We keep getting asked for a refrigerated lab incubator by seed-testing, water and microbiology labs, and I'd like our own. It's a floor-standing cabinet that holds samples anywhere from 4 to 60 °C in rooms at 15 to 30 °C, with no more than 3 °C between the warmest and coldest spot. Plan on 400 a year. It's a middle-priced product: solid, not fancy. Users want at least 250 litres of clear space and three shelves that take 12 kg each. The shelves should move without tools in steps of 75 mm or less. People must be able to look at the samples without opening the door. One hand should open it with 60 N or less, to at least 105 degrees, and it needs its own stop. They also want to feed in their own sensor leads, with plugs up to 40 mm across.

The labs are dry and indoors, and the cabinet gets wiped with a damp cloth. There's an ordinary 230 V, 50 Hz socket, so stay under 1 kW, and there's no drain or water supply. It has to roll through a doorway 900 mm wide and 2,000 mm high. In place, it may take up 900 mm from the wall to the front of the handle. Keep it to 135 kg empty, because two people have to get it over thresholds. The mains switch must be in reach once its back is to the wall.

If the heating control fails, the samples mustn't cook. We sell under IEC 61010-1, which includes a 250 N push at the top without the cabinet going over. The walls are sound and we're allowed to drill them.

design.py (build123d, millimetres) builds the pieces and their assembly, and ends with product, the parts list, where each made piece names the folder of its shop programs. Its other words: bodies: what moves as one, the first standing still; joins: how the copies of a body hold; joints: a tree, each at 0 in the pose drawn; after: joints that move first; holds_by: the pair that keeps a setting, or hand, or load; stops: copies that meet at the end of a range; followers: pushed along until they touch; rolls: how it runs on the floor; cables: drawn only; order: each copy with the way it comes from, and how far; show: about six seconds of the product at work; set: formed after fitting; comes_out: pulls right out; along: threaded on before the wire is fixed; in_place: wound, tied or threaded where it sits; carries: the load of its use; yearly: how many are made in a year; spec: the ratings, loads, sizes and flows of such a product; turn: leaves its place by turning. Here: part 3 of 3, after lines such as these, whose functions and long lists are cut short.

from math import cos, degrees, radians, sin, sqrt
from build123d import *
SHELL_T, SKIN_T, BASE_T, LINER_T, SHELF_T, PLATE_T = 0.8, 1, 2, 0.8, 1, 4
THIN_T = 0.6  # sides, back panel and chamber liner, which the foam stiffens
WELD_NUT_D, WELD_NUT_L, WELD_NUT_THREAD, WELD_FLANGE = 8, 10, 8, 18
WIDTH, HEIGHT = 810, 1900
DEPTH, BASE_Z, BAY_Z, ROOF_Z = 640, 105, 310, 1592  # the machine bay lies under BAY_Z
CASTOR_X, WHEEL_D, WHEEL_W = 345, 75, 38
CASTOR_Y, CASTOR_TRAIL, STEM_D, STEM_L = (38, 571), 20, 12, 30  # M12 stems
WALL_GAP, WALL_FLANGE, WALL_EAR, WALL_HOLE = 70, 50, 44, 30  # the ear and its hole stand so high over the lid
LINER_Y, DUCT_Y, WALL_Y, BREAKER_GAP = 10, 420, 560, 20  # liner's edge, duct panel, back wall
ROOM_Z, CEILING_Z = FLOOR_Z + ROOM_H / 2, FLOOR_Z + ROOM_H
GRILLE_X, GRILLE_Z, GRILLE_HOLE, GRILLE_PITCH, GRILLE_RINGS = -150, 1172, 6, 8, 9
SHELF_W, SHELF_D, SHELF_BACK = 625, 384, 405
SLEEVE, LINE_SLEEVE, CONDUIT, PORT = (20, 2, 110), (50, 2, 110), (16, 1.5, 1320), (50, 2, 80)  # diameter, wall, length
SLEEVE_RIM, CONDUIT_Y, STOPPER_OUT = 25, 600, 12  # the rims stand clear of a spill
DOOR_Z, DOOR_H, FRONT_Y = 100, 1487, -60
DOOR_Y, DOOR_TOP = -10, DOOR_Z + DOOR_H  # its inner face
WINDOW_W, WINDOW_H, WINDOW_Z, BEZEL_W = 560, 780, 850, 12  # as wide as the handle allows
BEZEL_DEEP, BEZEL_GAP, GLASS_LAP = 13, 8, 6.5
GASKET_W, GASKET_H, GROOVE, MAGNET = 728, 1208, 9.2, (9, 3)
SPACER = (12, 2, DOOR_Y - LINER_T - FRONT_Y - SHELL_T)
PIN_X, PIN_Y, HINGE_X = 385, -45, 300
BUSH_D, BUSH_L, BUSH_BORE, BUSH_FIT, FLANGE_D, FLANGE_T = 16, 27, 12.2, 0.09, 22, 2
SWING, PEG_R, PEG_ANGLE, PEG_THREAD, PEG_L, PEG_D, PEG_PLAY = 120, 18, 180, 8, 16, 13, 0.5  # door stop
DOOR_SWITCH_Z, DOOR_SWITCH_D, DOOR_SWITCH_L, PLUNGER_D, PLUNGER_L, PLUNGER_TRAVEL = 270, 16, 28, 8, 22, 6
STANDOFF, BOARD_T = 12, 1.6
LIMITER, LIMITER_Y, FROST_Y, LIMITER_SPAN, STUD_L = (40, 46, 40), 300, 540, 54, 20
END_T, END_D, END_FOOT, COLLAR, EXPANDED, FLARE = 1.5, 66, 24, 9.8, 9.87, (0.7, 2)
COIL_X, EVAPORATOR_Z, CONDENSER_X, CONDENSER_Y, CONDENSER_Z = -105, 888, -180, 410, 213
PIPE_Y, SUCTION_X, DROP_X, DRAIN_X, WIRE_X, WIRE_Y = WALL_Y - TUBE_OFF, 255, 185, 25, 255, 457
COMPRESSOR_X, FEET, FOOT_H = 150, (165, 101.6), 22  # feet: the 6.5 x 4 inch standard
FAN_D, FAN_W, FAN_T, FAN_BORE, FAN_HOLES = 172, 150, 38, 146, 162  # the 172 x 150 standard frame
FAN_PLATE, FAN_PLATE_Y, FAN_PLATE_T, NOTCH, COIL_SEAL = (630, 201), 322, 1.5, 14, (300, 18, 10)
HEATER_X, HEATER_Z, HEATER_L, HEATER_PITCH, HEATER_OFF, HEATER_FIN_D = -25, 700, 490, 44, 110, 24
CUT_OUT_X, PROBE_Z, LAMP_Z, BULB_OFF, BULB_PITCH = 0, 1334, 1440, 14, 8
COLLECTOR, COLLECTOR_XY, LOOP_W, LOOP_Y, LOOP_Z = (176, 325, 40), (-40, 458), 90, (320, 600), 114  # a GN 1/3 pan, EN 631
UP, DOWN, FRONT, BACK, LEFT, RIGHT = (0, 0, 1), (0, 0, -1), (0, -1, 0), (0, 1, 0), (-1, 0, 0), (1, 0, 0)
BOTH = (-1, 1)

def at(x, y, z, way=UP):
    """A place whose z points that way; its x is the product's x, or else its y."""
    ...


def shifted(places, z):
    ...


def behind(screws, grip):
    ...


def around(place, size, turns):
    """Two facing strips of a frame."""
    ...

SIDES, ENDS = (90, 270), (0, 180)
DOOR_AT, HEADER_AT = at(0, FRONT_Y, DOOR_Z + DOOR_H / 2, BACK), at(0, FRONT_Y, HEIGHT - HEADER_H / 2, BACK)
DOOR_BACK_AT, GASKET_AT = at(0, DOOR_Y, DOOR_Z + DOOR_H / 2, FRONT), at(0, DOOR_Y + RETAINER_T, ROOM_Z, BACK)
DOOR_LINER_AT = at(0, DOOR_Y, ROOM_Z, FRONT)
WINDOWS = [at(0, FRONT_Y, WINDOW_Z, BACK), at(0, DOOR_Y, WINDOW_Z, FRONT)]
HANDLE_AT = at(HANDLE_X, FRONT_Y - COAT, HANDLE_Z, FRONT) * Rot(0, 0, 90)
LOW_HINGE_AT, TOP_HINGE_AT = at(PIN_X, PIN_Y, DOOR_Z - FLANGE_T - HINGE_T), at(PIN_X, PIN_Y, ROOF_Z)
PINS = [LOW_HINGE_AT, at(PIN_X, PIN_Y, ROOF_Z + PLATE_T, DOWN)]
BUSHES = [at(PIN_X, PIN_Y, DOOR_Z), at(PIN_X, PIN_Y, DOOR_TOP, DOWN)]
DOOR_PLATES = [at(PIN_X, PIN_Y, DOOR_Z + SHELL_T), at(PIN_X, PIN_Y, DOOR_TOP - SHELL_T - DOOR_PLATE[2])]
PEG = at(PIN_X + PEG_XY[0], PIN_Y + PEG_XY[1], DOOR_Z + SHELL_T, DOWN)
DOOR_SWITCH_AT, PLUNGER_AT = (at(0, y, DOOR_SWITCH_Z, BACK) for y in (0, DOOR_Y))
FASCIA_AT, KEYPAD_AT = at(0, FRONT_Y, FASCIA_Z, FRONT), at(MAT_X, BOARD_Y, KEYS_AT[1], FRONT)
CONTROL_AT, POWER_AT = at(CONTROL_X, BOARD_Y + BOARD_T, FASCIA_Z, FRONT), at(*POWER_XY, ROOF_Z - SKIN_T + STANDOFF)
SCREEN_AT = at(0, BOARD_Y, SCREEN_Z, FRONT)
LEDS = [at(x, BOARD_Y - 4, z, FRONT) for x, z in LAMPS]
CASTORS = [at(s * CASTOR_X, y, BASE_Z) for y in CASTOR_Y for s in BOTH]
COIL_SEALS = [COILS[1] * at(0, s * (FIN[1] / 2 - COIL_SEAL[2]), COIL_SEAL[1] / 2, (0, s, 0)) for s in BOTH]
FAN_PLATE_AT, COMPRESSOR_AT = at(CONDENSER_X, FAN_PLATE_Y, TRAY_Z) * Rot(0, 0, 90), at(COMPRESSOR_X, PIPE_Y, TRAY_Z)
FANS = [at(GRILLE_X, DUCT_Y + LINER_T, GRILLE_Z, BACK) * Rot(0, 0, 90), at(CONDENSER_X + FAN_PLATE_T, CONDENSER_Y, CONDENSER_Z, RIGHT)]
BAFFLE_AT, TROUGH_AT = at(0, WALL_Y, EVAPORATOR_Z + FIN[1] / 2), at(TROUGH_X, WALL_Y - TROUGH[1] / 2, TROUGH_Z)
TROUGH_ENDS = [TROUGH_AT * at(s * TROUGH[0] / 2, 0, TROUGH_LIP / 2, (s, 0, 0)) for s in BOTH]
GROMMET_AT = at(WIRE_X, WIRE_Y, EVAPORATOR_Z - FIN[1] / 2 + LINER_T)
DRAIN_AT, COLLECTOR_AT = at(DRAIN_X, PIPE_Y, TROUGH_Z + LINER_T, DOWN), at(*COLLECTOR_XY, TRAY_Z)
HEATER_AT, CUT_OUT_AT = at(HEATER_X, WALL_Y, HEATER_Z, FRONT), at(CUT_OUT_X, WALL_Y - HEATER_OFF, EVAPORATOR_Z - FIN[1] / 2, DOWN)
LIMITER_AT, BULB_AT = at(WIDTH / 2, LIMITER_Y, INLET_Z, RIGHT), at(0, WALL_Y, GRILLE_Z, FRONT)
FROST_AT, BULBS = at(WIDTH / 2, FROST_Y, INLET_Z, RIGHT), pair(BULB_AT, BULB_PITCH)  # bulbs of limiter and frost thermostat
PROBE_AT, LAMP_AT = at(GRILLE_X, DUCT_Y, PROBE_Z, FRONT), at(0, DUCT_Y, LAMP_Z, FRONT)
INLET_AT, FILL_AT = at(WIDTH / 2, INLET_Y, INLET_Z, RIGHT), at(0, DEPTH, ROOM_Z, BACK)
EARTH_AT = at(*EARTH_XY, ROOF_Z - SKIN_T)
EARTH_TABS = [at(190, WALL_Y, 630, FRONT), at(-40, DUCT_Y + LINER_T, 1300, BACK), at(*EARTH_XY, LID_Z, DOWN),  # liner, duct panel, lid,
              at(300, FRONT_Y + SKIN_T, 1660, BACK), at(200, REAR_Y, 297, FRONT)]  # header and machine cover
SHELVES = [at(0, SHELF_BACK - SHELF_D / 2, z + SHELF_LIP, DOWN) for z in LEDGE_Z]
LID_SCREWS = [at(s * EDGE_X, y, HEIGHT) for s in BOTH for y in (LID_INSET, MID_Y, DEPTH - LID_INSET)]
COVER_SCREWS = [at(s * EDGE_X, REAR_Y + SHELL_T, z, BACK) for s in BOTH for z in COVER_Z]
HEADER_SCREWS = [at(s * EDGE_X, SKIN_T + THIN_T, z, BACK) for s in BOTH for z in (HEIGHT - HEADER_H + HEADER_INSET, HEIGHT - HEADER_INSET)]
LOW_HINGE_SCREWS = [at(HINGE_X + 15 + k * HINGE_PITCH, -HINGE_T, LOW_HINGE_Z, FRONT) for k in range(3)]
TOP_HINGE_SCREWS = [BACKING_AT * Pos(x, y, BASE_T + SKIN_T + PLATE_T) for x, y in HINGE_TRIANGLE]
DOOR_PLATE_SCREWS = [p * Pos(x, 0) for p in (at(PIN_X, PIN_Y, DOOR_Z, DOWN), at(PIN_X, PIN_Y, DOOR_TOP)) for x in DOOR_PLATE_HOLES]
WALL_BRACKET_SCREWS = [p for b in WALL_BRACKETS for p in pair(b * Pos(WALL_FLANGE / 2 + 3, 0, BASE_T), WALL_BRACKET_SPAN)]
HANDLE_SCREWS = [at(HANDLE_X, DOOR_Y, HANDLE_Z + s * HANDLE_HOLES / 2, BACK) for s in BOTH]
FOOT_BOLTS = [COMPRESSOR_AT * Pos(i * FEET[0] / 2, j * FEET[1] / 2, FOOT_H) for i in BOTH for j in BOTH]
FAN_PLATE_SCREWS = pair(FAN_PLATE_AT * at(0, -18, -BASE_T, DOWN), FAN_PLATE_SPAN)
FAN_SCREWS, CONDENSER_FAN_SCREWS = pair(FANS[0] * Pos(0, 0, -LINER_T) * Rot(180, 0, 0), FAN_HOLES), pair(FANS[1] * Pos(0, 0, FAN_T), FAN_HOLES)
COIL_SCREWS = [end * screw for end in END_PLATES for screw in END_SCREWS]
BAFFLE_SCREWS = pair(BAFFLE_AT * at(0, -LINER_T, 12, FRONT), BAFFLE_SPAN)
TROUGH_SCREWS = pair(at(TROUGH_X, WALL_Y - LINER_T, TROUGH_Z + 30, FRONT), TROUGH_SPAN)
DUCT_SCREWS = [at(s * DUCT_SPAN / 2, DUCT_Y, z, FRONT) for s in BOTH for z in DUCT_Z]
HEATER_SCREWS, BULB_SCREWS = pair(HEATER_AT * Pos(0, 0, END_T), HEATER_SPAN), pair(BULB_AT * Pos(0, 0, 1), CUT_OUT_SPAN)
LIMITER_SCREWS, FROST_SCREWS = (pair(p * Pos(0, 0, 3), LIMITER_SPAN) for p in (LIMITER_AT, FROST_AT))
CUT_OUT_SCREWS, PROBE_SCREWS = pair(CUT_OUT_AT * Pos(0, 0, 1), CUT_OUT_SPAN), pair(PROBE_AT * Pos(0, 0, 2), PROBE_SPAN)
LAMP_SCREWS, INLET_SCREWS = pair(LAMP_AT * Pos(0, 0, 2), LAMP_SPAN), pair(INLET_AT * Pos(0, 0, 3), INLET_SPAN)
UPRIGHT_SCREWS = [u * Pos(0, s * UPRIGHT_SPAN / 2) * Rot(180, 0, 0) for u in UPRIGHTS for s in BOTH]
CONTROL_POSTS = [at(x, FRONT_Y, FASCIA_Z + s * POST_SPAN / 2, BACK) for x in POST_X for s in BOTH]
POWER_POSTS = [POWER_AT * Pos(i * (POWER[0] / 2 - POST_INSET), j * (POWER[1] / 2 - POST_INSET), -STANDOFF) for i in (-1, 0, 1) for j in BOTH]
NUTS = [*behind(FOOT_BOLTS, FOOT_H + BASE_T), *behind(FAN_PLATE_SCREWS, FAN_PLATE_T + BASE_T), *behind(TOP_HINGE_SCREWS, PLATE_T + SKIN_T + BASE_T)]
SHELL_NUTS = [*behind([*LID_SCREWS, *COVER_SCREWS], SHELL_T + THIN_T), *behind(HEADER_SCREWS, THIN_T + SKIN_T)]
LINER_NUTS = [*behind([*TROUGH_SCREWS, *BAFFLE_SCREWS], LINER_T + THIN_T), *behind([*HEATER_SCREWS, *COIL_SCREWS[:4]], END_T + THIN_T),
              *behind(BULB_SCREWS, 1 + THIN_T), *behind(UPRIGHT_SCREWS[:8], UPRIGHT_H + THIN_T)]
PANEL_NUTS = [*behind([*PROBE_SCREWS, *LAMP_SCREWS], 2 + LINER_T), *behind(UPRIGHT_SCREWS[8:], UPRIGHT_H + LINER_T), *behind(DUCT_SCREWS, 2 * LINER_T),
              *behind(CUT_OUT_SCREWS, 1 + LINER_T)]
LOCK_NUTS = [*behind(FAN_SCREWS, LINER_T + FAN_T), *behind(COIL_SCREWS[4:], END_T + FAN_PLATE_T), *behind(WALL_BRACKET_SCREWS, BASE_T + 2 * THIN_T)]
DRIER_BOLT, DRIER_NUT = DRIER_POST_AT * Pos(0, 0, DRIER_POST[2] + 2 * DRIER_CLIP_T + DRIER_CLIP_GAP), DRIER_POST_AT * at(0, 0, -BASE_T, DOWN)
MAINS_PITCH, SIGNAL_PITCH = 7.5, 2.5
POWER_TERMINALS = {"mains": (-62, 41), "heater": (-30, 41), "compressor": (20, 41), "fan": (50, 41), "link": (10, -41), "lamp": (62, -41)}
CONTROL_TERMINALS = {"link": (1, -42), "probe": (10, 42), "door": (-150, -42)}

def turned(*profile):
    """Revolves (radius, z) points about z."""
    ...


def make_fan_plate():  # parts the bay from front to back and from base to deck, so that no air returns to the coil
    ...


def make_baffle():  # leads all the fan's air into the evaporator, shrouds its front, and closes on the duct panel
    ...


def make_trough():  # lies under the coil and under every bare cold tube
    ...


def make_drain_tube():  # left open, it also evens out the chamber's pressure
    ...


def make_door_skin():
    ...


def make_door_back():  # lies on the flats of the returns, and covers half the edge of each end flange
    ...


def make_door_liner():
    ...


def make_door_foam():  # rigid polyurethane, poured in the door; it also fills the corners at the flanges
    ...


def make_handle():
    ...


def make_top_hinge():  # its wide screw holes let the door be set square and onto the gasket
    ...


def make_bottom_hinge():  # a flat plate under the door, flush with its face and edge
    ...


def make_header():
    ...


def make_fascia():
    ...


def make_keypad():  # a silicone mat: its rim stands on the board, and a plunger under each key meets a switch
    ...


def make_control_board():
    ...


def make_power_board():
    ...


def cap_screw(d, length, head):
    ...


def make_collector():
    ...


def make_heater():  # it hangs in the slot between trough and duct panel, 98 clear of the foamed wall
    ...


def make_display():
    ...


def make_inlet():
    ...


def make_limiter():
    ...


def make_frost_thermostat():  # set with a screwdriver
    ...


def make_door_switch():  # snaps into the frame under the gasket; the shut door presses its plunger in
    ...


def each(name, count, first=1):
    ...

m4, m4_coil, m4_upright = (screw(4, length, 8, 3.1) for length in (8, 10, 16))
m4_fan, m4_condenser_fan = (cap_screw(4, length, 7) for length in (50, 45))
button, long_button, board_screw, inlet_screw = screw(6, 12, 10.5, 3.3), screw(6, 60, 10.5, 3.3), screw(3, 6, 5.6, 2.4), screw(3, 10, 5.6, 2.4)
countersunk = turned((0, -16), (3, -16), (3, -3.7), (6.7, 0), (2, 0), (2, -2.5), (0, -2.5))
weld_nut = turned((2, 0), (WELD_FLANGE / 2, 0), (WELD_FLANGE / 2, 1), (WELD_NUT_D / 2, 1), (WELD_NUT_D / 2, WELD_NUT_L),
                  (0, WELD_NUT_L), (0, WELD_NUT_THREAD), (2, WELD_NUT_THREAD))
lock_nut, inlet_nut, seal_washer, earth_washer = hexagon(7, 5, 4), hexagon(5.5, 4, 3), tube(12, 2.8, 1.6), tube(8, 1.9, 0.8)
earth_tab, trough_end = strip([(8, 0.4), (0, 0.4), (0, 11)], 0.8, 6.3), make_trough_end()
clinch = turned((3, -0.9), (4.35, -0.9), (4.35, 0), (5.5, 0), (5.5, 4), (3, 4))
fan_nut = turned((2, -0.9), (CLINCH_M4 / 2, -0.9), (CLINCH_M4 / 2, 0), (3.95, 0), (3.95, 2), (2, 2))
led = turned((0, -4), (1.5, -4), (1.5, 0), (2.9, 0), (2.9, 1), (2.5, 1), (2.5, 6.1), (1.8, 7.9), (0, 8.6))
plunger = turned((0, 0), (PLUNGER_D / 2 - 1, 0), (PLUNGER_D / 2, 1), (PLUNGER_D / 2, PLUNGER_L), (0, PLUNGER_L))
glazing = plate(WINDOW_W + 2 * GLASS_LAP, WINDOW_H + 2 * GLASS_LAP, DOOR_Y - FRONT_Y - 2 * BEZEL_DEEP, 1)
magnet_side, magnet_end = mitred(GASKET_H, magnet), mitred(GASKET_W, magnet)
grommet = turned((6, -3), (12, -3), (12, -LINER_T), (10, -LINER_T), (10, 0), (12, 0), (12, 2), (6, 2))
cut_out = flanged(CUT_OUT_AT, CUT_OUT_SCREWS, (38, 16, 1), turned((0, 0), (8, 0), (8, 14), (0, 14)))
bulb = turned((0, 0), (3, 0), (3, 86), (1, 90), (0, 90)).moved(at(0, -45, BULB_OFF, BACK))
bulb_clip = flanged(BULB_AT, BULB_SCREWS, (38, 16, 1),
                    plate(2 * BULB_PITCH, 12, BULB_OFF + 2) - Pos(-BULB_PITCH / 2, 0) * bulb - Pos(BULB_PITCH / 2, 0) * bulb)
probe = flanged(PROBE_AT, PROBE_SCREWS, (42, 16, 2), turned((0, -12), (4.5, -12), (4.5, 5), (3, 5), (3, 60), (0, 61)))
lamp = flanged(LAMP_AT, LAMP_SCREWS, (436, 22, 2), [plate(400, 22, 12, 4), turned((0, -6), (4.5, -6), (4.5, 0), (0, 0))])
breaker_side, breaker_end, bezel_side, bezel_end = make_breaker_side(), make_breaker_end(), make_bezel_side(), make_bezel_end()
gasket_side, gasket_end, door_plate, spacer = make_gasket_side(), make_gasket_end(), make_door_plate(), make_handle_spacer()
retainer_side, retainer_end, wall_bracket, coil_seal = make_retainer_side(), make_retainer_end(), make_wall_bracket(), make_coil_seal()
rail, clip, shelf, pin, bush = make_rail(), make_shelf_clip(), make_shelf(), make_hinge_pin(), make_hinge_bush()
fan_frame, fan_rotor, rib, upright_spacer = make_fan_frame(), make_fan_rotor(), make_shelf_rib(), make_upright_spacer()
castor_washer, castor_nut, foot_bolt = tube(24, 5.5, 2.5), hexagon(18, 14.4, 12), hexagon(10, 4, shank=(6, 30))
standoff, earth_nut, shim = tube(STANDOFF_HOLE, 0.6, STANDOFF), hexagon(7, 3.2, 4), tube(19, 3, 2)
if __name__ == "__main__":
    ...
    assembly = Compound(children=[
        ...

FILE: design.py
        FAN_PLATE_AT * make_fan_plate(),  # Fan plate-1
        *[p * coil_seal for p in COIL_SEALS],  # Coil seal
        *[p * fan_frame for p in FANS],  # Fan frame
        *[p * fan_rotor for p in FANS],  # Fan rotor
        BAFFLE_AT * make_baffle(),  # Baffle-1
        GROMMET_AT * grommet,  # Grommet-1
        TROUGH_AT * make_trough(),  # Trough-1
        *[p * trough_end for p in TROUGH_ENDS],  # Trough end
        DRAIN_AT * make_drain_tube(),  # Drain tube-1
        COLLECTOR_AT * make_collector(),  # Collector-1
        HEATER_AT * make_heater(),  # Heater-1
        CUT_OUT_AT * cut_out,  # Thermal cut-out-1
        LIMITER_AT * make_limiter(),  # Limiter-1
        FROST_AT * make_frost_thermostat(),  # Frost thermostat-1
        BULBS[0] * bulb,  # Limiter bulb-1
        BULBS[1] * bulb,  # Frost bulb-1
        BULB_AT * bulb_clip,  # Bulb clip-1
        PROBE_AT * probe,  # Probe-1
        LAMP_AT * lamp,  # Lamp-1
        DOOR_AT * make_door_skin(),  # Door skin-1
        *[p * door_plate for p in DOOR_PLATES],  # Door plate

        DOOR_BACK_AT * make_door_back(),  # Door back-1
        DOOR_LINER_AT * make_door_liner(),  # Door liner-1
        DOOR_AT * make_door_foam(),  # Door foam-1
        WINDOWS[0] * Pos(0, 0, BEZEL_DEEP) * glazing,  # Glazing-1
        *[p * bezel_side for w in WINDOWS for p in around(w, WINDOW_W, SIDES)],  # Bezel side
        *[p * bezel_end for w in WINDOWS for p in around(w, WINDOW_H, ENDS)],  # Bezel end
        *[p * retainer_side for p in around(GASKET_AT, GASKET_W, SIDES)],  # Retainer side
        *[p * retainer_end for p in around(GASKET_AT, GASKET_H, ENDS)],  # Retainer end
        *[p * gasket_side for p in around(GASKET_AT, GASKET_W, SIDES)],  # Gasket side
        *[p * gasket_end for p in around(GASKET_AT, GASKET_H, ENDS)],  # Gasket end
        *[p * magnet_side for p in around(GASKET_AT, GASKET_W, SIDES)],  # Side magnet
        *[p * magnet_end for p in around(GASKET_AT, GASKET_H, ENDS)],  # End magnet
        HANDLE_AT * make_handle(),  # Handle-1
        *[p * spacer for p in shifted(HANDLE_SCREWS, -LINER_T - SPACER[2])],  # Handle spacer
        *[p * seal_washer for p in HANDLE_SCREWS],  # Sealing washer
        *[p * long_button for p in shifted(HANDLE_SCREWS, 1.6)],  # Handle screw
        *[p * bush for p in BUSHES],  # Hinge bush
        PEG * cap_screw(PEG_THREAD, PEG_L, PEG_D),  # Stop peg-1
        DOOR_SWITCH_AT * make_door_switch(),  # Door switch-1
        PLUNGER_AT * plunger,  # Switch plunger-1
        LOW_HINGE_AT * make_bottom_hinge(),  # Bottom hinge-1
        at(PIN_X, PIN_Y, DOOR_TOP + FLANGE_T) * shim,  # Door shim-1
        TOP_HINGE_AT * make_top_hinge(),  # Top hinge-1
        *[p * pin for p in PINS],  # Hinge pin
        HEADER_AT * make_header(),  # Header-1
        FASCIA_AT * make_fascia(),  # Fascia-1
        KEYPAD_AT * make_keypad(),  # Keypad-1
        CONTROL_AT * make_control_board(),  # Control board-1
        SCREEN_AT * make_display(),  # Display-1
        LEDS[0] * led,  # Run LED-1
        LEDS[1] * led,  # Cool LED-1
        LEDS[2] * led,  # Heat LED-1
        POWER_AT * make_power_board(),  # Power board-1
        INLET_AT * make_inlet(),  # Mains inlet-1
        EARTH_AT * turned((0, 0), (2, 0), (2, STUD_L), (0, STUD_L)),  # Earth stud-1
        *[EARTH_AT * Pos(0, 0, SKIN_T + 4 * k) * earth_nut for k in range(3)],  # Earth nut
        *[EARTH_AT * Pos(0, 0, SKIN_T + 4 * k + 3.2) * earth_washer for k in range(2)],  # Earth washer
        *[p * earth_tab for p in EARTH_TABS],  # Earth tab
        *[p * standoff for p in (*CONTROL_POSTS, *POWER_POSTS)],  # Standoff
        *[p * board_screw for p in shifted([*CONTROL_POSTS, *POWER_POSTS], STANDOFF + BOARD_T)],  # Board screw
        *[p * clinch for p in (*NUTS, DRIER_NUT)],  # Clinch nut
        *[p * fan_nut for p in behind(CONDENSER_FAN_SCREWS, FAN_T + FAN_PLATE_T)],  # Fan nut
        *[p * weld_nut for p in SHELL_NUTS],  # Shell nut
        *[p * weld_nut for p in LINER_NUTS],  # Liner nut
        *[p * weld_nut for p in PANEL_NUTS],  # Panel nut
        *[p * lock_nut for p in LOCK_NUTS],  # Lock nut
        *[p * inlet_nut for p in behind([*INLET_SCREWS, *LIMITER_SCREWS, *FROST_SCREWS], 3 + THIN_T)],  # Inlet nut
        *[p * countersunk for p in LOW_HINGE_SCREWS],  # Anchor screw
        *[p * button for p in TOP_HINGE_SCREWS],  # Hinge screw
        *[p * button for p in DOOR_PLATE_SCREWS],  # Door plate screw
        *[p * button for p in FAN_PLATE_SCREWS],  # Fan plate screw
        *[p * foot_bolt for p in FOOT_BOLTS],  # Compressor bolt
        *[p * m4_upright for p in UPRIGHT_SCREWS],  # Upright screw

        *[p * m4 for p in (*LID_SCREWS, *COVER_SCREWS, *HEADER_SCREWS)],  # Case screw
        *[p * inlet_screw for p in (*INLET_SCREWS, *LIMITER_SCREWS, *FROST_SCREWS)],  # Inlet screw
        *[p * m4_coil for p in COIL_SCREWS[4:]],  # Coil screw
        *[p * m4_coil for p in WALL_BRACKET_SCREWS],  # Bracket screw
        *[p * m4_fan for p in FAN_SCREWS],  # Fan screw
        *[p * m4_condenser_fan for p in CONDENSER_FAN_SCREWS],  # Condenser fan screw
        *[p * m4 for p in (*TROUGH_SCREWS, *BAFFLE_SCREWS, *HEATER_SCREWS, *BULB_SCREWS, *COIL_SCREWS[:4])],  # Wall screw
        *[p * m4 for p in (*PROBE_SCREWS, *LAMP_SCREWS, *DUCT_SCREWS, *CUT_OUT_SCREWS)],  # Panel screw
    ])


# ---------------------------------------------------------------- product
def made(material, finish, *names):
    return {name: {"folder": name.lower().replace(" ", "_"), "material": material, "finish": finish} for name in names}


def bought(what, finish, material, grams, *names, **more):
    return {name: {"bought": what, "finish": finish, "material": material, "grams": grams, **more} for name in names}


def standard(what, *names, **more):
    return {name: {"bought": what, **more} for name in names}


def join(how, first, *others):
    return [[first, other, how] for other in others]


def put(copies, way, travel):
    return {"put": copies if isinstance(copies, list) else [copies], "from": way, "travel": travel}


def one_by_one(copies, way, travel):
    return [put(copy, way, travel) for copy in copies]


def group(name, first, *steps):
    return {"group": name, "steps": [{"put": first if isinstance(first, list) else [first]}, *steps]}


def side_panel(name, k):
    """A side with its weld nuts for lid and machine cover."""
    return group(name, f"{name}-1", put(each("Shell nut", 3, 1 + 3 * k), DOWN, 20), put(each("Shell nut", 2, 7 + 2 * k), FRONT, 20))


def strips(name, k=0):
    """The four strips of a frame, in turn."""
    return [f"{name} {kind}-{2 * k + n}" for n in (1, 2) for kind in ("side", "end")]


def corners(frame):
    return [[a, b, "weld"] for a, b in zip(frame, frame[1:] + frame[:1])]


def coil(k, mouths, bends):
    """Hairpins go loose through end plates and fins, and are expanded and flared; the return bend is brazed in."""
    return [put(f"Coil end-{2 * k + 1}", mouths, 30), put(f"Coil end-{2 * k + 2}", bends, 30),
            put(each("Hairpin", 2, 2 * k + 1), bends, 350), put(f"Return bend-{k + 1}", mouths, 30)]


def wire(colour, *points, d=2, sheath="plastic"):
    points = [Vector(p.position if isinstance(p, Location) else p) for p in points]
    ways = [points[min(k + 1, len(points) - 1)] - points[max(k - 1, 0)] for k in range(len(points))]
    ways = [Vector(0, 0, w.Z) if (p.X, p.Y) in ((WIRE_X, WIRE_Y), (COMPRESSOR_X, CONDUIT_Y)) else w for p, w in zip(points, ways)]
    return {"d": d, "finish": f"{colour} {sheath}", "through": [["frame", list(p), list(w.normalized())] for p, w in zip(points, ways)]}


def power(name, pole, off=0):
    """Plugs are entered from above, screw terminals from the board's edge."""
    x, y = POWER_TERMINALS[name]
    if name in ("link", "lamp"):
        return POWER_AT * Pos(x + pole * SIGNAL_PITCH, y, BOARD_T + off)
    return POWER_AT * Pos(x + pole * MAINS_PITCH, y + 4 + off, BOARD_T + 4 + off / 2)

def control(name, pole, off=0):
    return CONTROL_AT * Pos(CONTROL_TERMINALS[name][0] + pole * SIGNAL_PITCH, CONTROL_TERMINALS[name][1], -off)


def harness(*levels):
    """The wires' way down through the roof sleeve and the duct."""
    return [(WIRE_X, WIRE_Y, z) for z in levels]


TO_DUCT = harness(ROOF_Z + 60, ROOF_Z + 20, CEILING_Z, CEILING_Z - 30)
TO_HEATER = TO_DUCT + harness(830, 780)
TO_BAY = [(COMPRESSOR_X, CONDUIT_Y, z) for z in (ROOF_Z + 60, ROOF_Z + 20, BAY_Z, BAY_Z - 30)]
TO_FAN = [(COMPRESSOR_X - 50, LOOP_Y[1] - 20, BAY_Z - 15), (CONDENSER_X + 60, PIPE_Y + 30, BAY_Z - 15)]
TO_SWITCH = [(COMPRESSOR_X - 90, CONDUIT_Y - 30, BAY_Z - 20), (0, 160, BAY_Z - 20), DOOR_SWITCH_AT * Pos(0, 0, DOOR_SWITCH_L + 30)]
POLES = ((0, "brown"), (1, "blue"))
HEATER_ENDS = [HEATER_AT * Pos(HEATER_L / 2 + 20, s * HEATER_PITCH / 2, HEATER_OFF) for s in BOTH]
LIMITER_ENDS, FROST_ENDS = ([[p * Pos(x, 0, -LIMITER[2] - off) for off in (30, 0)] for x in (-12, 0, 12)] for p in (LIMITER_AT, FROST_AT))
RELAY_BOX = [COMPRESSOR_AT * Pos(x, 88, 115) for x in (-10, 0, 10)]
SUPPLY_EARTH, EARTH = (EARTH_AT * Pos(0, 0, SKIN_T + z) for z in (4, 8))  # the supply's earth has a nut of its own
TABS = shifted(EARTH_TABS, 10)
GREY, STAINLESS, DC01 = "#c6c6c4 paint", "stainless steel 304", "steel DC01"
DOOR = ["Door skin-1", "Door back-1", "Door liner-1", "Door foam-1", "Glazing-1", "Handle-1", "Stop peg-1",
        *each("Door plate", 2), *each("Door plate screw", 4), *each("Sealing washer", 2), *each("Hinge bush", 2), *each("Handle spacer", 2),
        *each("Handle screw", 2), *strips("Bezel"), *strips("Bezel", 1), *strips("Retainer"), *strips("Gasket"),
        *each("Side magnet", 2), *each("End magnet", 2)]
SHEETS = ["Left side-1", "Right side-1", "Front frame-1"]
LINER = ["Liner wrap-1", "Liner floor-1", "Liner roof-1"]
CASTOR = "swivel castor 75 x 38 with brake, M12 stem, 80 kg"
FOAM = "two-part polyurethane resin that rises rigid at 40 kg/m3, poured in place"
FAN = "axial fan 172 x 150 x 38, 230 V 25 W, IP55, to 70 C, impedance protected"
DOOR_SWITCH = "snap-in plunger door switch for a 16 hole, 2 N, closes at 2 of its 8 travel"
WELD_NUT = f"closed-end weld nut M4, {WELD_NUT_D} x {WELD_NUT_L}, flange {WELD_FLANGE}"
M4 = [{"male": False, "d": 4, "pitch": 0.7, "from": [0, 0, 0], "to": [0, 0, WELD_NUT_THREAD]}]
A2 = {"finish": "stainless steel", "material": STAINLESS}

product = {
    "name": "Refrigerated laboratory incubator, 300 L",
    "yearly": 400,
    "pieces": {
        **made(DC01, GREY, "Left side", "Right side", "Floor deck", "Roof deck", "Hinge backing", "Front frame", "Back panel", "Lid",
               "Machine cover", "Door skin", "Door back", "Header"),
        **made("mild steel S235", GREY, "Base", "Castor plate", "Hinge anchor", "Wall bracket"),
        # the hinge plates are of the cold-forming grade S355MC, which bends at one thickness
        **made("structural steel S355", "zinc steel", "Top hinge", "Bottom hinge", "Hinge pin"),
        **made(STAINLESS, "stainless steel", "Liner wrap", "Liner floor", "Liner roof", "Duct bracket", "Duct panel", "Upright", "Rail", "Shelf",
               "Baffle", "Trough", "Trough end", "Drain tube", "Door liner", "Handle spacer", "Upright spacer", "Shelf rib", "Drier post"),
        **made(STAINLESS, "chrome", "Handle"),  # mirror polished, not plated
        **made("aluminium 6061-T6", "aluminium", "Door plate"),
        **made("galvanised steel DX51D", "zinc steel", "Fan plate"),
        **made("aluminium 1050-H14", "aluminium", "Fin pack"),
        **made("aluminium 5052-H32", "aluminium", "Coil end"),
        "Hairpin": {"folder": "hairpin", "material": "copper", "finish": "copper", "set": True},
        **made("copper", "copper", "Return bend", "Suction line", "Discharge line", "Liquid line", "Capillary"),
        **made("brass C360", "brass", "Reducer"),
        **made("PVC", "#d9dcdc plastic", "Breaker side", "Breaker end", "Bezel side", "Bezel end", "Retainer side", "Retainer end",
               "Sleeve", "Line sleeve", "Conduit", "Port tube"),
        **made("TPE", "grey rubber", "Gasket side", "Gasket end"),  # 65 Shore A
        **made("acetal (POM)", "white plastic", "Hinge bush"),
        **made("acetal (POM)", "black plastic", "Shelf clip"),
        **made("foam", "black rubber", "Sleeve plug", "Line plug", "Coil seal"),
        **made("PET", "#505050 plastic", "Fascia"),
        **made("silicone", "#303030 rubber", "Keypad"),
        **made("FR4", "green plastic", "Control board", "Power board"),
        "Castor stem": {"bought": CASTOR, "finish": "zinc steel", "material": "steel", "grams": 130,
                        "threads": [{"male": True, "d": STEM_D, "pitch": 1.75, "from": [0, 0, 0], "to": [0, 0, STEM_L]}]},
        **bought(CASTOR, "zinc steel", "steel", 280, "Castor fork"),
        **bought(CASTOR, "#b5b6a0 plastic", "PA6", 130, "Castor wheel"),
        **bought(FAN, "black paint", "aluminium", 600, "Fan frame"),
        **bought(FAN, "black plastic", "PBT-GF30", 150, "Fan rotor"),
        **bought("hermetic compressor R134a, 230 V 160 W, 300 W cooling, with sleeved grommets, start relay and overload",
                 "black paint", "steel", 7500, "Compressor"),
        # only the resin is bought: the maker foams cabinet and door in a jig
        **bought(FOAM, "#e6d9a8 plastic", "rigid polyurethane", 9700, "Cabinet foam"),
        **bought(FOAM, "#e6d9a8 plastic", "rigid polyurethane", 1400, "Door foam"),
        **bought("filter drier 19 x 75 with capillary outlet", "copper", "copper", 30, "Drier"),
        **bought("P-clip 19, band 15 x 0.8, for M6, DIN 3016-1", "stainless steel", STAINLESS, 10, "Drier clip"),
        **bought("spun suction accumulator 30 x 100 for 8 tube", "copper", "copper", 65, "Accumulator"),
        **bought("closed-cell pipe insulation 10 x 6, slit and self-sealing, 0.5 m", "black rubber", "foam", 10, "Lagging"),
        **bought("finned tubular heater 230 V 500 W, fins 24 at 5 pitch, with brackets", "stainless steel", STAINLESS, 750, "Heater"),
        **bought("bimetal thermal cut-out 85 C, 250 V 10 A, self-holding until the mains is off", "black plastic", "bakelite", 8, "Thermal cut-out"),
        **bought("capillary safety thermostat, adjustable 20 to 65 C, 250 V 16 A, manual reset", "black plastic", "bakelite", 90, "Limiter"),
        **bought("thermostat bulb 6 x 90, sealed to the limiter's capillary", "stainless steel", STAINLESS, 10, "Limiter bulb"),
        **bought("capillary frost thermostat, adjustable -5 to 15 C, opens on falling temperature, 250 V 16 A", "black plastic", "bakelite", 90,
                 "Frost thermostat"),
        **bought("thermostat bulb 6 x 90, sealed to the frost thermostat's capillary", "stainless steel", STAINLESS, 10, "Frost bulb"),
        **bought("spring clip for two 6 bulbs, with flange", "stainless steel", STAINLESS, 8, "Bulb clip"),
        **bought("Pt100 air temperature sensor 6 x 60 with flange", "stainless steel", STAINLESS, 25, "Probe"),
        **bought("LED lamp bar 400, 5 V 2 W, IP65", "white plastic", "PC", 90, "Lamp"),
        **bought("LCD display module 124 x 44, blue backlight, 5 V, SPI", "#1418d2 plastic", "glass", 80, "Display"),
        **bought("IEC C14 mains inlet with switch and fuse T6.3 A, 250 V", "black plastic", "PA6", 30, "Mains inlet"),
        **bought(DOOR_SWITCH, "white plastic", "PA6", 8, "Door switch"), **bought(DOOR_SWITCH, "white plastic", "PA6", 1, "Switch plunger"),
        **bought("sealed double glazing 573 x 793, toughened 4-16-4, low-emissivity coating, argon, 1.2 W/m2K", "clear", "glass", 9350, "Glazing"),
        **bought("flexible magnet strip 9 x 3 x 1217", "black rubber", "ferrite", 115, "Side magnet"),
        **bought("flexible magnet strip 9 x 3 x 737", "black rubber", "ferrite", 70, "End magnet"),
        **bought("silicone stopper for a 46 bore, slit to the middle", "white rubber", "silicone", 75, "Port stopper"),
        **bought("blanking plug 30", "grey plastic", "LDPE", 3, "Fill plug"),
        **bought("cable grommet 20", "black rubber", "rubber EPDM", 2, "Grommet"),
        **bought("pan GN 1/3, 325 x 176 x 40", "stainless steel", STAINLESS, 480, "Collector"),
        "Run LED": {"bought": "LED 5", "finish": "green plastic"},
        "Cool LED": {"bought": "LED 5", "finish": "#2090e0 plastic"},
        "Heat LED": {"bought": "LED 5", "finish": "#a8c8f0 plastic"},
        **standard("ISO7045 M4x8", "Case screw"), **standard("ISO7045 M4x10", "Coil screw", "Bracket screw"), **standard("ISO7045 M3x10", "Inlet screw"),
        **standard("ISO7045 M4x8", "Wall screw", "Panel screw", **A2), **standard("ISO7045 M4x16", "Upright screw", **A2),
        **standard("ISO4762 M4x50", "Fan screw", **A2), **standard("ISO10511 M4", "Lock nut", **A2), **standard("ISO10511 M3", "Inlet nut"),
        **standard("ISO4762 M4x45", "Condenser fan screw", **A2), **standard("CLINCH M4", "Fan nut"),
        **bought(WELD_NUT, GREY, "steel", 3, "Shell nut", threads=M4),
        **bought(WELD_NUT, "stainless steel", STAINLESS, 3, "Liner nut", "Panel nut", threads=M4),
        # the M6 and M8 screws go in with thread locker
        **standard("ISO7380 M6x12", "Hinge screw", "Door plate screw", "Fan plate screw"), **standard("ISO10642 M6x16", "Anchor screw"),
        **standard("ISO7380 M6x60", "Handle screw", **A2), **standard("NYLON M6", "Sealing washer"), **standard("ISO4762 M8x16", "Stop peg"),
        **standard("ISO4017 M6x30", "Compressor bolt"), **standard("ISO4017 M6x40", "Drier bolt"),
        **bought("weld tab 6.3 x 0.8 for an earth lead", "stainless steel", STAINLESS, 0.7, "Earth tab"),
        **standard("CLINCH M6", "Clinch nut"), **standard("STANDOFF M3x12", "Standoff"), **standard("ISO7045 M3x6", "Board screw"),
        **bought("toothed lock washer M4, DIN 6797", "zinc steel", "spring steel", 0.2, "Earth washer"),
        **bought("shim ring 13 x 19 x 2, DIN 988", "stainless steel", STAINLESS, 2.4, "Door shim"),  # picked to leave the door 1 of end play
        **standard("STUD M4x20", "Earth stud"), **standard("ISO4032 M4", "Earth nut"),
        **standard("ISO7089 M12", "Castor washer"), **standard("ISO7040 M12", "Castor nut")},
    "bodies": {
        "frame": ["Base-1"], "door": DOOR, "chamber fan": ["Fan rotor-1"], "condenser fan": ["Fan rotor-2"], "plunger": ["Switch plunger-1"],
        **{f"shelf {k}": [f"Shelf-{k}", f"Shelf rib-{k}"] for k in (1, 2, 3)},
        **{f"fork {k}": [f"Castor fork-{k}"] for k in (1, 2, 3, 4)}, **{f"wheel {k}": [f"Castor wheel-{k}"] for k in (1, 2, 3, 4)}},
    "joins": [
        # spot welds on laps and flanges; laser welds on the seams of liner and trough; arc welds on anchor and pins
        *join("weld", "Base-1", *SHEETS, *each("Castor plate", 4), "Hinge anchor-1"), *join("weld", "Floor deck-1", *SHEETS, "Back panel-1"),
        *join("weld", "Roof deck-1", *SHEETS, "Back panel-1", "Hinge backing-1"),
        *join("weld", "Front frame-1", *SHEETS[:2]), *join("weld", "Back panel-1", *SHEETS[:2]),
        *join("weld", *LINER, *each("Duct bracket", 4)), *join("weld", "Trough-1", "Drain tube-1", *each("Trough end", 2)),
        *join("weld", "Door skin-1", "Door back-1"), *[[f"Shelf-{k}", f"Shelf rib-{k}", "weld"] for k in (1, 2, 3)],
        *join("weld", "Bottom hinge-1", "Hinge pin-1"), *join("weld", "Top hinge-1", "Hinge pin-2"),
        # projection welds
        *[j for k in (0, 1) for j in join("weld", SHEETS[k], *each("Shell nut", 3, 1 + 3 * k), *each("Shell nut", 2, 7 + 2 * k))],
        *join("weld", "Header-1", *each("Shell nut", 4, 11), "Earth tab-4"), *join("weld", "Liner wrap-1", *each("Liner nut", 20), "Earth tab-1"),
        *join("weld", "Duct panel-1", *each("Panel nut", 6), "Earth tab-2"), *[[f"Duct bracket-{k}", f"Panel nut-{6 + k}", "weld"] for k in (1, 2, 3, 4)],
        *join("weld", "Lid-1", "Earth tab-3"), *join("weld", "Machine cover-1", "Earth tab-5"), *join("weld", "Baffle-1", *each("Panel nut", 2, 11)),
        # hot-plate welds at the mitres
        *corners(strips("Bezel")), *corners(strips("Bezel", 1)), *corners(strips("Gasket")),
        # the foam bonds to both skins; elastic neutral-cure silicone holds breakers, bezels and glass; tape holds fascia, collector and coil seals
        *join("glue", "Cabinet foam-1", *LINER, *SHEETS, "Floor deck-1", "Roof deck-1", "Back panel-1", *each("Sleeve", 2),
              "Line sleeve-1", "Conduit-1", "Port tube-1"),
        *join("glue", "Door foam-1", "Door skin-1", "Door liner-1", "Door back-1", *each("Handle spacer", 2), *strips("Retainer")),
        *join("glue", "Liner wrap-1", *each("Breaker side", 2)), *join("glue", "Liner floor-1", "Breaker end-1"),
        *join("glue", "Liner roof-1", "Breaker end-2"), *join("glue", "Glazing-1", *each("Bezel side", 4), *each("Bezel end", 4)),
        *join("glue", "Header-1", "Fascia-1"), *join("glue", "Fan plate-1", *each("Coil seal", 2)), *join("glue", "Base-1", "Collector-1"),
        *join("glue", "Door skin-1", *strips("Bezel")), *join("glue", "Door liner-1", *strips("Bezel", 1)),
        *join("snap", "Front frame-1", *strips("Breaker"), "Door switch-1"), *join("snap", "Back panel-1", "Fill plug-1"),
        *[[a, b, "snap"] for a, b in zip(strips("Retainer"), strips("Gasket"))],
        *join("snap", "Baffle-1", "Grommet-1"), *join("clamp", "Drier clip-1", "Drier-1"), *join("clamp", "Bulb clip-1", "Limiter bulb-1", "Frost bulb-1"),
        *join("press", "Port tube-1", "Port stopper-1"), *[[f"Sleeve-{k}", f"Sleeve plug-{k}", "press"] for k in (1, 2)],
        *join("press", "Line plug-1", "Line sleeve-1", "Lagging-1"), *join("press", "Sleeve plug-1", "Drain tube-1"),
        *join("press", "Base-1", *each("Clinch nut", 4), "Clinch nut-10"), *join("press", "Fan plate-1", *each("Clinch nut", 2, 5), *each("Fan nut", 2)),
        *join("press", "Hinge backing-1", *each("Clinch nut", 3, 7)), *join("press", "Header-1", *each("Standoff", 6)),
        *[[f"Door plate-{k}", f"Hinge bush-{k}", "press"] for k in (1, 2)],
        *join("press", "Roof deck-1", *each("Standoff", 6, 7), "Earth stud-1"),
        # the hairpins grip fins and end plates once they are expanded; the sockets are brazed by torch, and the capillary is soft soldered to the suction line
        *[j for k in (0, 1) for pin in each("Hairpin", 2, 2 * k + 1) for j in
          join("press", pin, f"Fin pack-{k + 1}", *each("Coil end", 2, 2 * k + 1)) + join("solder", pin, f"Return bend-{k + 1}")],
        *join("solder", "Suction line-1", "Accumulator-1", "Compressor-1", "Capillary-1"), *join("solder", "Accumulator-1", "Hairpin-2"),
        *join("solder", "Reducer-1", "Hairpin-1", "Capillary-1"), *join("solder", "Drier-1", "Liquid line-1", "Capillary-1"),
        *join("solder", "Discharge line-1", "Hairpin-3", "Compressor-1"), *join("solder", "Liquid line-1", "Hairpin-4"),
        *join("solder", "Control board-1", "Display-1", "Run LED-1", "Cool LED-1", "Heat LED-1"),
        *[j for k in range(6) for j in join("snap", f"Rail-{k + 1}", *each("Upright", 2, 1 if k % 2 else 3))],
        *join("rests", "Upright-5", *each("Shelf clip", 3))],
    "joints": [
        {"name": "door", "type": "hinge", "on": "frame", "moves": "door", "at": [PIN_X, PIN_Y, DOOR_Z], "axis": UP, "range": [0, SWING],
         "holds_by": "hand"},
        {"name": "plunger", "type": "slide", "on": "frame", "moves": "plunger", "at": list(PLUNGER_AT.position), "axis": FRONT,
         "range": [0, PLUNGER_TRAVEL]},
        *[{"name": f"shelf {k + 1}", "type": "slide", "on": "frame", "moves": f"shelf {k + 1}", "at": list(p.position), "axis": FRONT,
           "range": [0, SHELF_D], "after": {"door": SWING}, "comes_out": True} for k, p in enumerate(SHELVES)],
        *[{"name": name, "type": "hinge", "on": "frame", "moves": name, "at": list(p.position), "axis": axis}
          for name, p, axis in zip(("chamber fan", "condenser fan"), FANS, (BACK, RIGHT))],
        # each castor's pedal locks its swivel and its wheel
        *[{"name": f"swivel {k + 1}", "type": "hinge", "on": "frame", "moves": f"fork {k + 1}", "at": list(p.position), "axis": UP}
          for k, p in enumerate(CASTORS)],
        *[{"name": f"wheel {k + 1}", "type": "hinge", "on": f"fork {k + 1}", "moves": f"wheel {k + 1}",
           "at": [p.position.X, p.position.Y - CASTOR_TRAIL, WHEEL_D / 2], "axis": RIGHT} for k, p in enumerate(CASTORS)]],
    "stops": [{"joint": "door", "at": SWING, "between": ["Stop peg-1", "Bottom hinge-1"]},
              {"joint": "door", "at": 0, "between": ["Gasket side-2", "Front frame-1"]},
              *[{"joint": f"shelf {k}", "at": 0, "between": [f"Shelf-{k}", f"Shelf clip-{k}"]} for k in (1, 2, 3)]],
    "followers": [{"joint": "plunger", "between": ["Switch plunger-1", "Door back-1"], "toward": 1}],
    "rolls": {"along": BACK, "wheels": [[f"wheel {k}", f"Castor wheel-{k}"] for k in (1, 2, 3, 4)]},
    "cables": [  # all are insulated for 300 V, and run as tied looms through sleeve, conduit and grommet
        *[wire(colour, INLET_AT * Pos(16 * k - 8, 0, -36), INLET_AT * Pos(16 * k - 8, 0, -60), power("mains", k, 30), power("mains", k))
          for k, colour in POLES],
        wire("green", INLET_AT * Pos(0, 0, -36), INLET_AT * Pos(0, 0, -60), SUPPLY_EARTH),

        *[wire(*lead, sheath="silicone rubber") for lead in (  # triac, limiter, cut-out and heater lie in series
            ("brown", power("heater", 0), power("heater", 0, 30), *LIMITER_ENDS[0]),
            ("brown", *reversed(LIMITER_ENDS[2]), *TO_HEATER, CUT_OUT_AT * Pos(40, -4, 22), CUT_OUT_AT * Pos(0, -4, 14)),
            ("brown", CUT_OUT_AT * Pos(0, 4, 14), CUT_OUT_AT * Pos(40, 4, 22), *harness(770), HEATER_ENDS[1]),
            ("blue", power("heater", 1), power("heater", 1, 30), *TO_HEATER, HEATER_ENDS[0] * Pos(20, 10), HEATER_ENDS[0]),
            ("green", EARTH, *TO_HEATER, HEATER_ENDS[0] * Pos(25, -30), TABS[0]),
            ("green", TABS[0], TABS[0] * Pos(20, 15, 10), HEATER_AT * Pos(HEATER_L / 2 - END_T, -25, 30)))],
        *[wire("stainless", *reversed(ends[1]), *TO_DUCT, *[p * Pos(0, y, BULB_OFF) for y in (90, 45)], d=1.4, sheath="steel")
          for ends, p in zip((LIMITER_ENDS, FROST_ENDS), BULBS)],  # the thermostats' capillaries
        wire("green", EARTH, *TO_BAY, RELAY_BOX[2]), wire("green", EARTH, *TO_DUCT, TABS[1]),
        wire("green", TABS[1], FANS[0] * Pos(20, -FAN_W / 2 - 30, 20), FANS[0] * Pos(20, -FAN_W / 2, 20)),
        wire("green", RELAY_BOX[2], *TO_FAN, FANS[1] * Pos(FAN_D / 2, -6, FAN_T - 8)),
        wire("green", RELAY_BOX[2], TABS[4] * Pos(0, -30, 25), TABS[4]),
        wire("green", EARTH, EARTH * Pos(-200, -100, 150), TABS[2]), wire("green", EARTH, EARTH * Pos(170, -40, 60), TABS[3]),
        # the frost thermostat lies in the compressor's lead
        wire("brown", power("compressor", 0), power("compressor", 0, 30), *FROST_ENDS[0]),
        wire("brown", *reversed(FROST_ENDS[2]), *TO_BAY, RELAY_BOX[0]),
        wire("blue", power("compressor", 1), power("compressor", 1, 30), *TO_BAY, RELAY_BOX[1]),
        *[wire(colour, RELAY_BOX[k], *TO_FAN, FANS[1] * Pos(FAN_D / 2, 6 * k, FAN_T - 8)) for k, colour in POLES],
        *[wire(colour, power("fan", k), power("fan", k, 30), *TO_DUCT, FANS[0] * Pos(6 * k, FAN_W / 2, FAN_T - 8)) for k, colour in POLES],
        *[wire("red", power("lamp", k), power("lamp", k, 60), *TO_DUCT, LAMP_AT * Pos(3 * k, 0, -20), LAMP_AT * Pos(3 * k, 0), d=1.4) for k in (0, 1)],
        *[wire("white", control("probe", k), control("probe", k, 60), *TO_DUCT, PROBE_AT * Pos(2 * k, 0, -30), PROBE_AT * Pos(2 * k, 0, -12), d=1.4)
          for k in (0, 1)],
        *[wire("white", control("door", k), control("door", k, 60), *TO_BAY, *TO_SWITCH, DOOR_SWITCH_AT * Pos(6 * k - 3, 0, DOOR_SWITCH_L), d=1.4)
          for k in (0, 1)],
        *[wire("grey", control("link", k), control("link", k, 50), power("link", k, 40), power("link", k), d=1.4) for k in range(6)]],
    "order": [  # the shell is coated once it is welded; the circuit is evacuated and charged once it is brazed
        {"put": ["Base-1"]}, put([*each("Clinch nut", 4), "Clinch nut-10"], DOWN, 30), put("Hinge anchor-1", UP, 60), put(each("Castor plate", 4), UP, 60),
        side_panel("Right side", 1), put("@Right side", RIGHT, 50), put("Floor deck-1", LEFT, 50),
        group("backing", "Hinge backing-1", put(each("Clinch nut", 3, 7), DOWN, 30)),
        group("roof", "Roof deck-1", put([*each("Standoff", 6, 7), "Earth stud-1"], DOWN, 30), put("@backing", DOWN, 30)), put("@roof", LEFT, 50),
        side_panel("Left side", 0), put("@Left side", LEFT, 50), put("Front frame-1", FRONT, 20), put("Back panel-1", BACK, 40),
        *[group(f"bracket {k}", f"Duct bracket-{k}", put(f"Panel nut-{6 + k}", UP, 30)) for k in (1, 2, 3, 4)],
        group("liner", LINER[0], put(each("Liner nut", 12), BACK, 20), put(each("Liner nut", 4, 13), LEFT, 20), put(each("Liner nut", 4, 17), RIGHT, 20),
              put("Earth tab-1", FRONT, 570), *one_by_one([f"@bracket {k}" for k in (1, 2, 3, 4)], FRONT, 570),
              put(LINER[1], DOWN, 20), put(LINER[2], UP, 20), *one_by_one(strips("Breaker"), FRONT, 30)),
        group("drain sleeve", "Sleeve-1", put("Sleeve plug-1", UP, 20)), put("@liner", FRONT, 590), put("@drain sleeve", UP, 120),
        put(["Sleeve-2", "Line sleeve-1"], UP, 120), put("Conduit-1", UP, CONDUIT[2]), put("Port tube-1", LEFT, 100),
        {"put": ["Cabinet foam-1"], "in_place": "poured"}, put("Fill plug-1", BACK, 20), put("Port stopper-1", LEFT, 50),
        *[put([f"Castor {part}-{k}" for part in ("stem", "fork", "wheel")], DOWN, 50) for k in (1, 2, 3, 4)],
        put(each("Castor washer", 4), UP, 30), put(each("Castor nut", 4), UP, 30),
        put("Compressor-1", BACK, 240), {"put": each("Compressor bolt", 4), "path": [[0, 0, 160], [0, 240, 0]]},
        group("condenser coil", "Fin pack-2", *coil(1, BACK, FRONT)),
        group("condenser", "Fan plate-1", put(each("Clinch nut", 2, 5), UP, 20), put([*each("Fan nut", 2), *each("Coil seal", 2)], LEFT, 20),
              put("@condenser coil", LEFT, 30), put(each("Coil screw", 4), LEFT, 80), put(each("Lock nut", 4, 3), RIGHT, 20),
              put(["Fan frame-2", "Fan rotor-2"], RIGHT, 50), put(each("Condenser fan screw", 2), RIGHT, 60), put("Discharge line-1", BACK, 30)),
        put(["@condenser", "Collector-1"], BACK, 660), put(each("Fan plate screw", 2), DOWN, 20),
        group("trough", "Trough-1", put("Trough end-1", LEFT, 20), put("Trough end-2", RIGHT, 20), put("Drain tube-1", DOWN, 20)),
        {"put": ["@trough"], "path": [[0, 0, 260], [0, -590, 0]]}, put(each("Wall screw", 2), FRONT, 100),
        group("lines", "Suction line-1", {"put": ["Capillary-1"], "path": [[0, 0, -90], [0, 40, 0]]}),
        group("evaporator", "Fin pack-1", *coil(0, RIGHT, LEFT), put(["Reducer-1", "Accumulator-1"], RIGHT, 30), put("@lines", RIGHT, 30)),
        {"put": ["@evaporator"], "path": [[0, 0, 12], [-8, -3, 0], [0, 0, 258], [0, -590, 0]]}, put(each("Wall screw", 4, 9), FRONT, 80),
        *one_by_one(["Drier-1", "Drier post-1", "Drier clip-1"], BACK, 120), {"put": ["Drier bolt-1"], "path": [[0, 0, 70], [0, 120, 0]]},
        put("Liquid line-1", BACK, 90),

        *[{"put": [slit], "in_place": "opened"} for slit in ("Lagging-1", "Line plug-1")],  # once the brazes are cold and tested
        # a bare bulb and its capillary lead each thermostat through the side's window; the bulbs then go down the open roof sleeve, and get their clip
        put(["Limiter-1", "Frost thermostat-1"], RIGHT, 60), put(each("Inlet screw", 4, 3), RIGHT, 20), put(each("Inlet nut", 4, 3), LEFT, 20),
        {"put": ["Limiter bulb-1", "Frost bulb-1"], "path": [[0, 0, 60], [WIRE_X, WIRE_Y - WALL_Y + BULB_OFF, 0], [0, 0, HEIGHT - GRILLE_Z]]},
        {"put": ["Bulb clip-1"], "path": [[0, 0, -60], [0, -590, 0]]},
        put("Heater-1", FRONT, 590), put(each("Wall screw", 4, 5), FRONT, 140),
        group("baffle", "Baffle-1", put(["Grommet-1", *each("Panel nut", 2, 11)], UP, 20), put("Thermal cut-out-1", DOWN, 20),
              put(each("Panel screw", 2, 9), DOWN, 20)),
        put("@baffle", FRONT, 590), put(each("Wall screw", 2, 3), FRONT, 80),
        group("duct", "Duct panel-1", put([*each("Panel nut", 6), "Earth tab-2"], BACK, 30), put(["Fan frame-1", "Fan rotor-1"], BACK, 50),
              put(each("Fan screw", 2), FRONT, 60), put(each("Lock nut", 2), BACK, 20),
              put(each("Upright spacer", 2, 9), FRONT, 20), put(["Probe-1", "Lamp-1", "Upright-5"], FRONT, 30),
              put([*each("Panel screw", 4), *each("Upright screw", 2, 9)], FRONT, 30)),
        {"put": ["@duct"], "path": [[0, 0, -4], [0, -590, 0]]}, put(each("Panel screw", 4, 5), FRONT, 30),
        put(each("Upright spacer", 4), RIGHT, 20), put(each("Upright", 2), RIGHT, 30), put(each("Upright screw", 4), RIGHT, 30),
        put(each("Upright spacer", 4, 5), LEFT, 20), put(each("Upright", 2, 3), LEFT, 30), put(each("Upright screw", 4, 5), LEFT, 30),
        *[{"put": each("Rail", 6)[k::2], "path": [[0, 0, 8], [x, 0, 0]]} for k, x in ((0, -40), (1, 40))],
        {"put": each("Shelf clip", 3), "path": [[0, 0, 8], [0, -40, 0]]},
        *[group(f"shelf {k}", f"Shelf-{k}", put(f"Shelf rib-{k}", DOWN, 20)) for k in (1, 2, 3)],
        *one_by_one([f"@shelf {k}" for k in (1, 2, 3)], FRONT, 430),
        *[group(f"bezel {k + 1}", strips("Bezel", k)[0], *one_by_one(strips("Bezel", k)[1:], FRONT, 30)) for k in (0, 1)],
        *[group(f"strip {kind} {k}", f"Gasket {kind}-{k}", put(f"{kind.title()} magnet-{k}", way, length))
          for kind, way, length in (("side", UP, GASKET_H + 20), ("end", RIGHT, GASKET_W + 20)) for k in (1, 2)],
        group("gasket", "@strip side 1", *one_by_one(["@strip end 1", "@strip side 2", "@strip end 2"], BACK, 30)),
        group("door liner", "Door liner-1", *[put(name, way, 30) for name, way in zip(strips("Retainer"), (LEFT, DOWN, RIGHT, UP))]),
        group("door", "Door skin-1", put("Door back-1", BACK, 20),
              {"put": ["Door plate-1"], "path": [[0, 0, 300], [-60, 0, 0], [0, 60, 0]]},
              {"put": ["Door plate-2"], "path": [[0, 0, -80], [-60, 0, 0], [0, 60, 0]]},
              put([*each("Door plate screw", 2), "Hinge bush-1", "Stop peg-1"], DOWN, 30),
              put([*each("Door plate screw", 2, 3), "Hinge bush-2"], UP, 30),
              put(each("Handle spacer", 2), BACK, 60), put("@door liner", BACK, 20), {"put": ["Door foam-1"], "in_place": "poured"},
              put("@bezel 1", FRONT, 30), put("Glazing-1", BACK, 60), put("@bezel 2", BACK, 30), put("@gasket", BACK, 30),
              put("Handle-1", FRONT, 20), put(each("Sealing washer", 2), BACK, 20), put(each("Handle screw", 2), BACK, 70)),
        put(["Door switch-1", "Switch plunger-1"], FRONT, 40),
        group("bottom hinge", "Bottom hinge-1", put("Hinge pin-1", UP, 20)), put("@bottom hinge", FRONT, 30), put(each("Anchor screw", 3), FRONT, 70),
        {"put": ["@door"], "turn": {"at": [PIN_X, PIN_Y, DOOR_Z], "axis": UP, "angle": 90}, "path": [[0, 0, 22], [0, -80, 0]]},
        put("Door shim-1", UP, 20),
        group("top hinge", "Top hinge-1", put("Hinge pin-2", DOWN, 20)), put("@top hinge", UP, 40), put(each("Hinge screw", 3), UP, 20),
        group("controls", "Control board-1", put(["Display-1", "Run LED-1", "Cool LED-1", "Heat LED-1"], FRONT, 20)),
        group("header", "Header-1", *[{"put": each("Shell nut", 2, 12 + s), "path": [[-40 * s, 0, 0], [0, 30, 0]]} for s in BOTH],
              put("Earth tab-4", BACK, 70), put(each("Standoff", 6), FRONT, 20), put("Fascia-1", FRONT, 20),
              put("Keypad-1", BACK, 70), put("@controls", BACK, 70), put(each("Board screw", 6), BACK, 20)),
        put("@header", FRONT, 80), put(each("Case screw", 4, 11), BACK, 20),
        put("Power board-1", UP, 320), put(each("Board screw", 6, 7), UP, 20),
        *one_by_one(["Earth nut-1", "Earth washer-1", "Earth nut-2", "Earth washer-2", "Earth nut-3"], UP, 30),
        put("Mains inlet-1", RIGHT, 50), put(each("Inlet screw", 2), RIGHT, 20), put(each("Inlet nut", 2), LEFT, 20),
        put("Sleeve plug-2", UP, 20),  # round the finished loom and the thermostats' capillaries
        put(each("Wall bracket", 2), BACK, 20), put(each("Bracket screw", 4), BACK, 20), put(each("Lock nut", 4, 7), FRONT, 20),
        group("lid", "Lid-1", put("Earth tab-3", DOWN, 30)), put("@lid", UP, 40), put(each("Case screw", 6), UP, 20),
        group("cover", "Machine cover-1", put("Earth tab-5", FRONT, 20)), put("@cover", BACK, 20), put(each("Case screw", 4, 7), BACK, 20)],
    "show": [{"move": {"chamber fan": 720, "condenser fan": 720}, "light": True, "seconds": 1, "steady": True},
             {"move": {"door": SWING}, "seconds": 1.5}, {"move": {"shelf 2": 220}, "seconds": 1}, {"move": {"shelf 2": 0}, "seconds": 1},
             {"move": {"door": 0}, "seconds": 1.5}],
    "carries": [{"on": [shelf], "newtons": 150} for shelf in each("Shelf", 3)],
    "spec": {"size": [None, None, HEIGHT + WALL_EAR], "volts": 230, "watts": 720, "ip": 20, "hot": {"Heater-1": 170},
             "loads": [{"joint": "door", "newtons": 100}]},
}
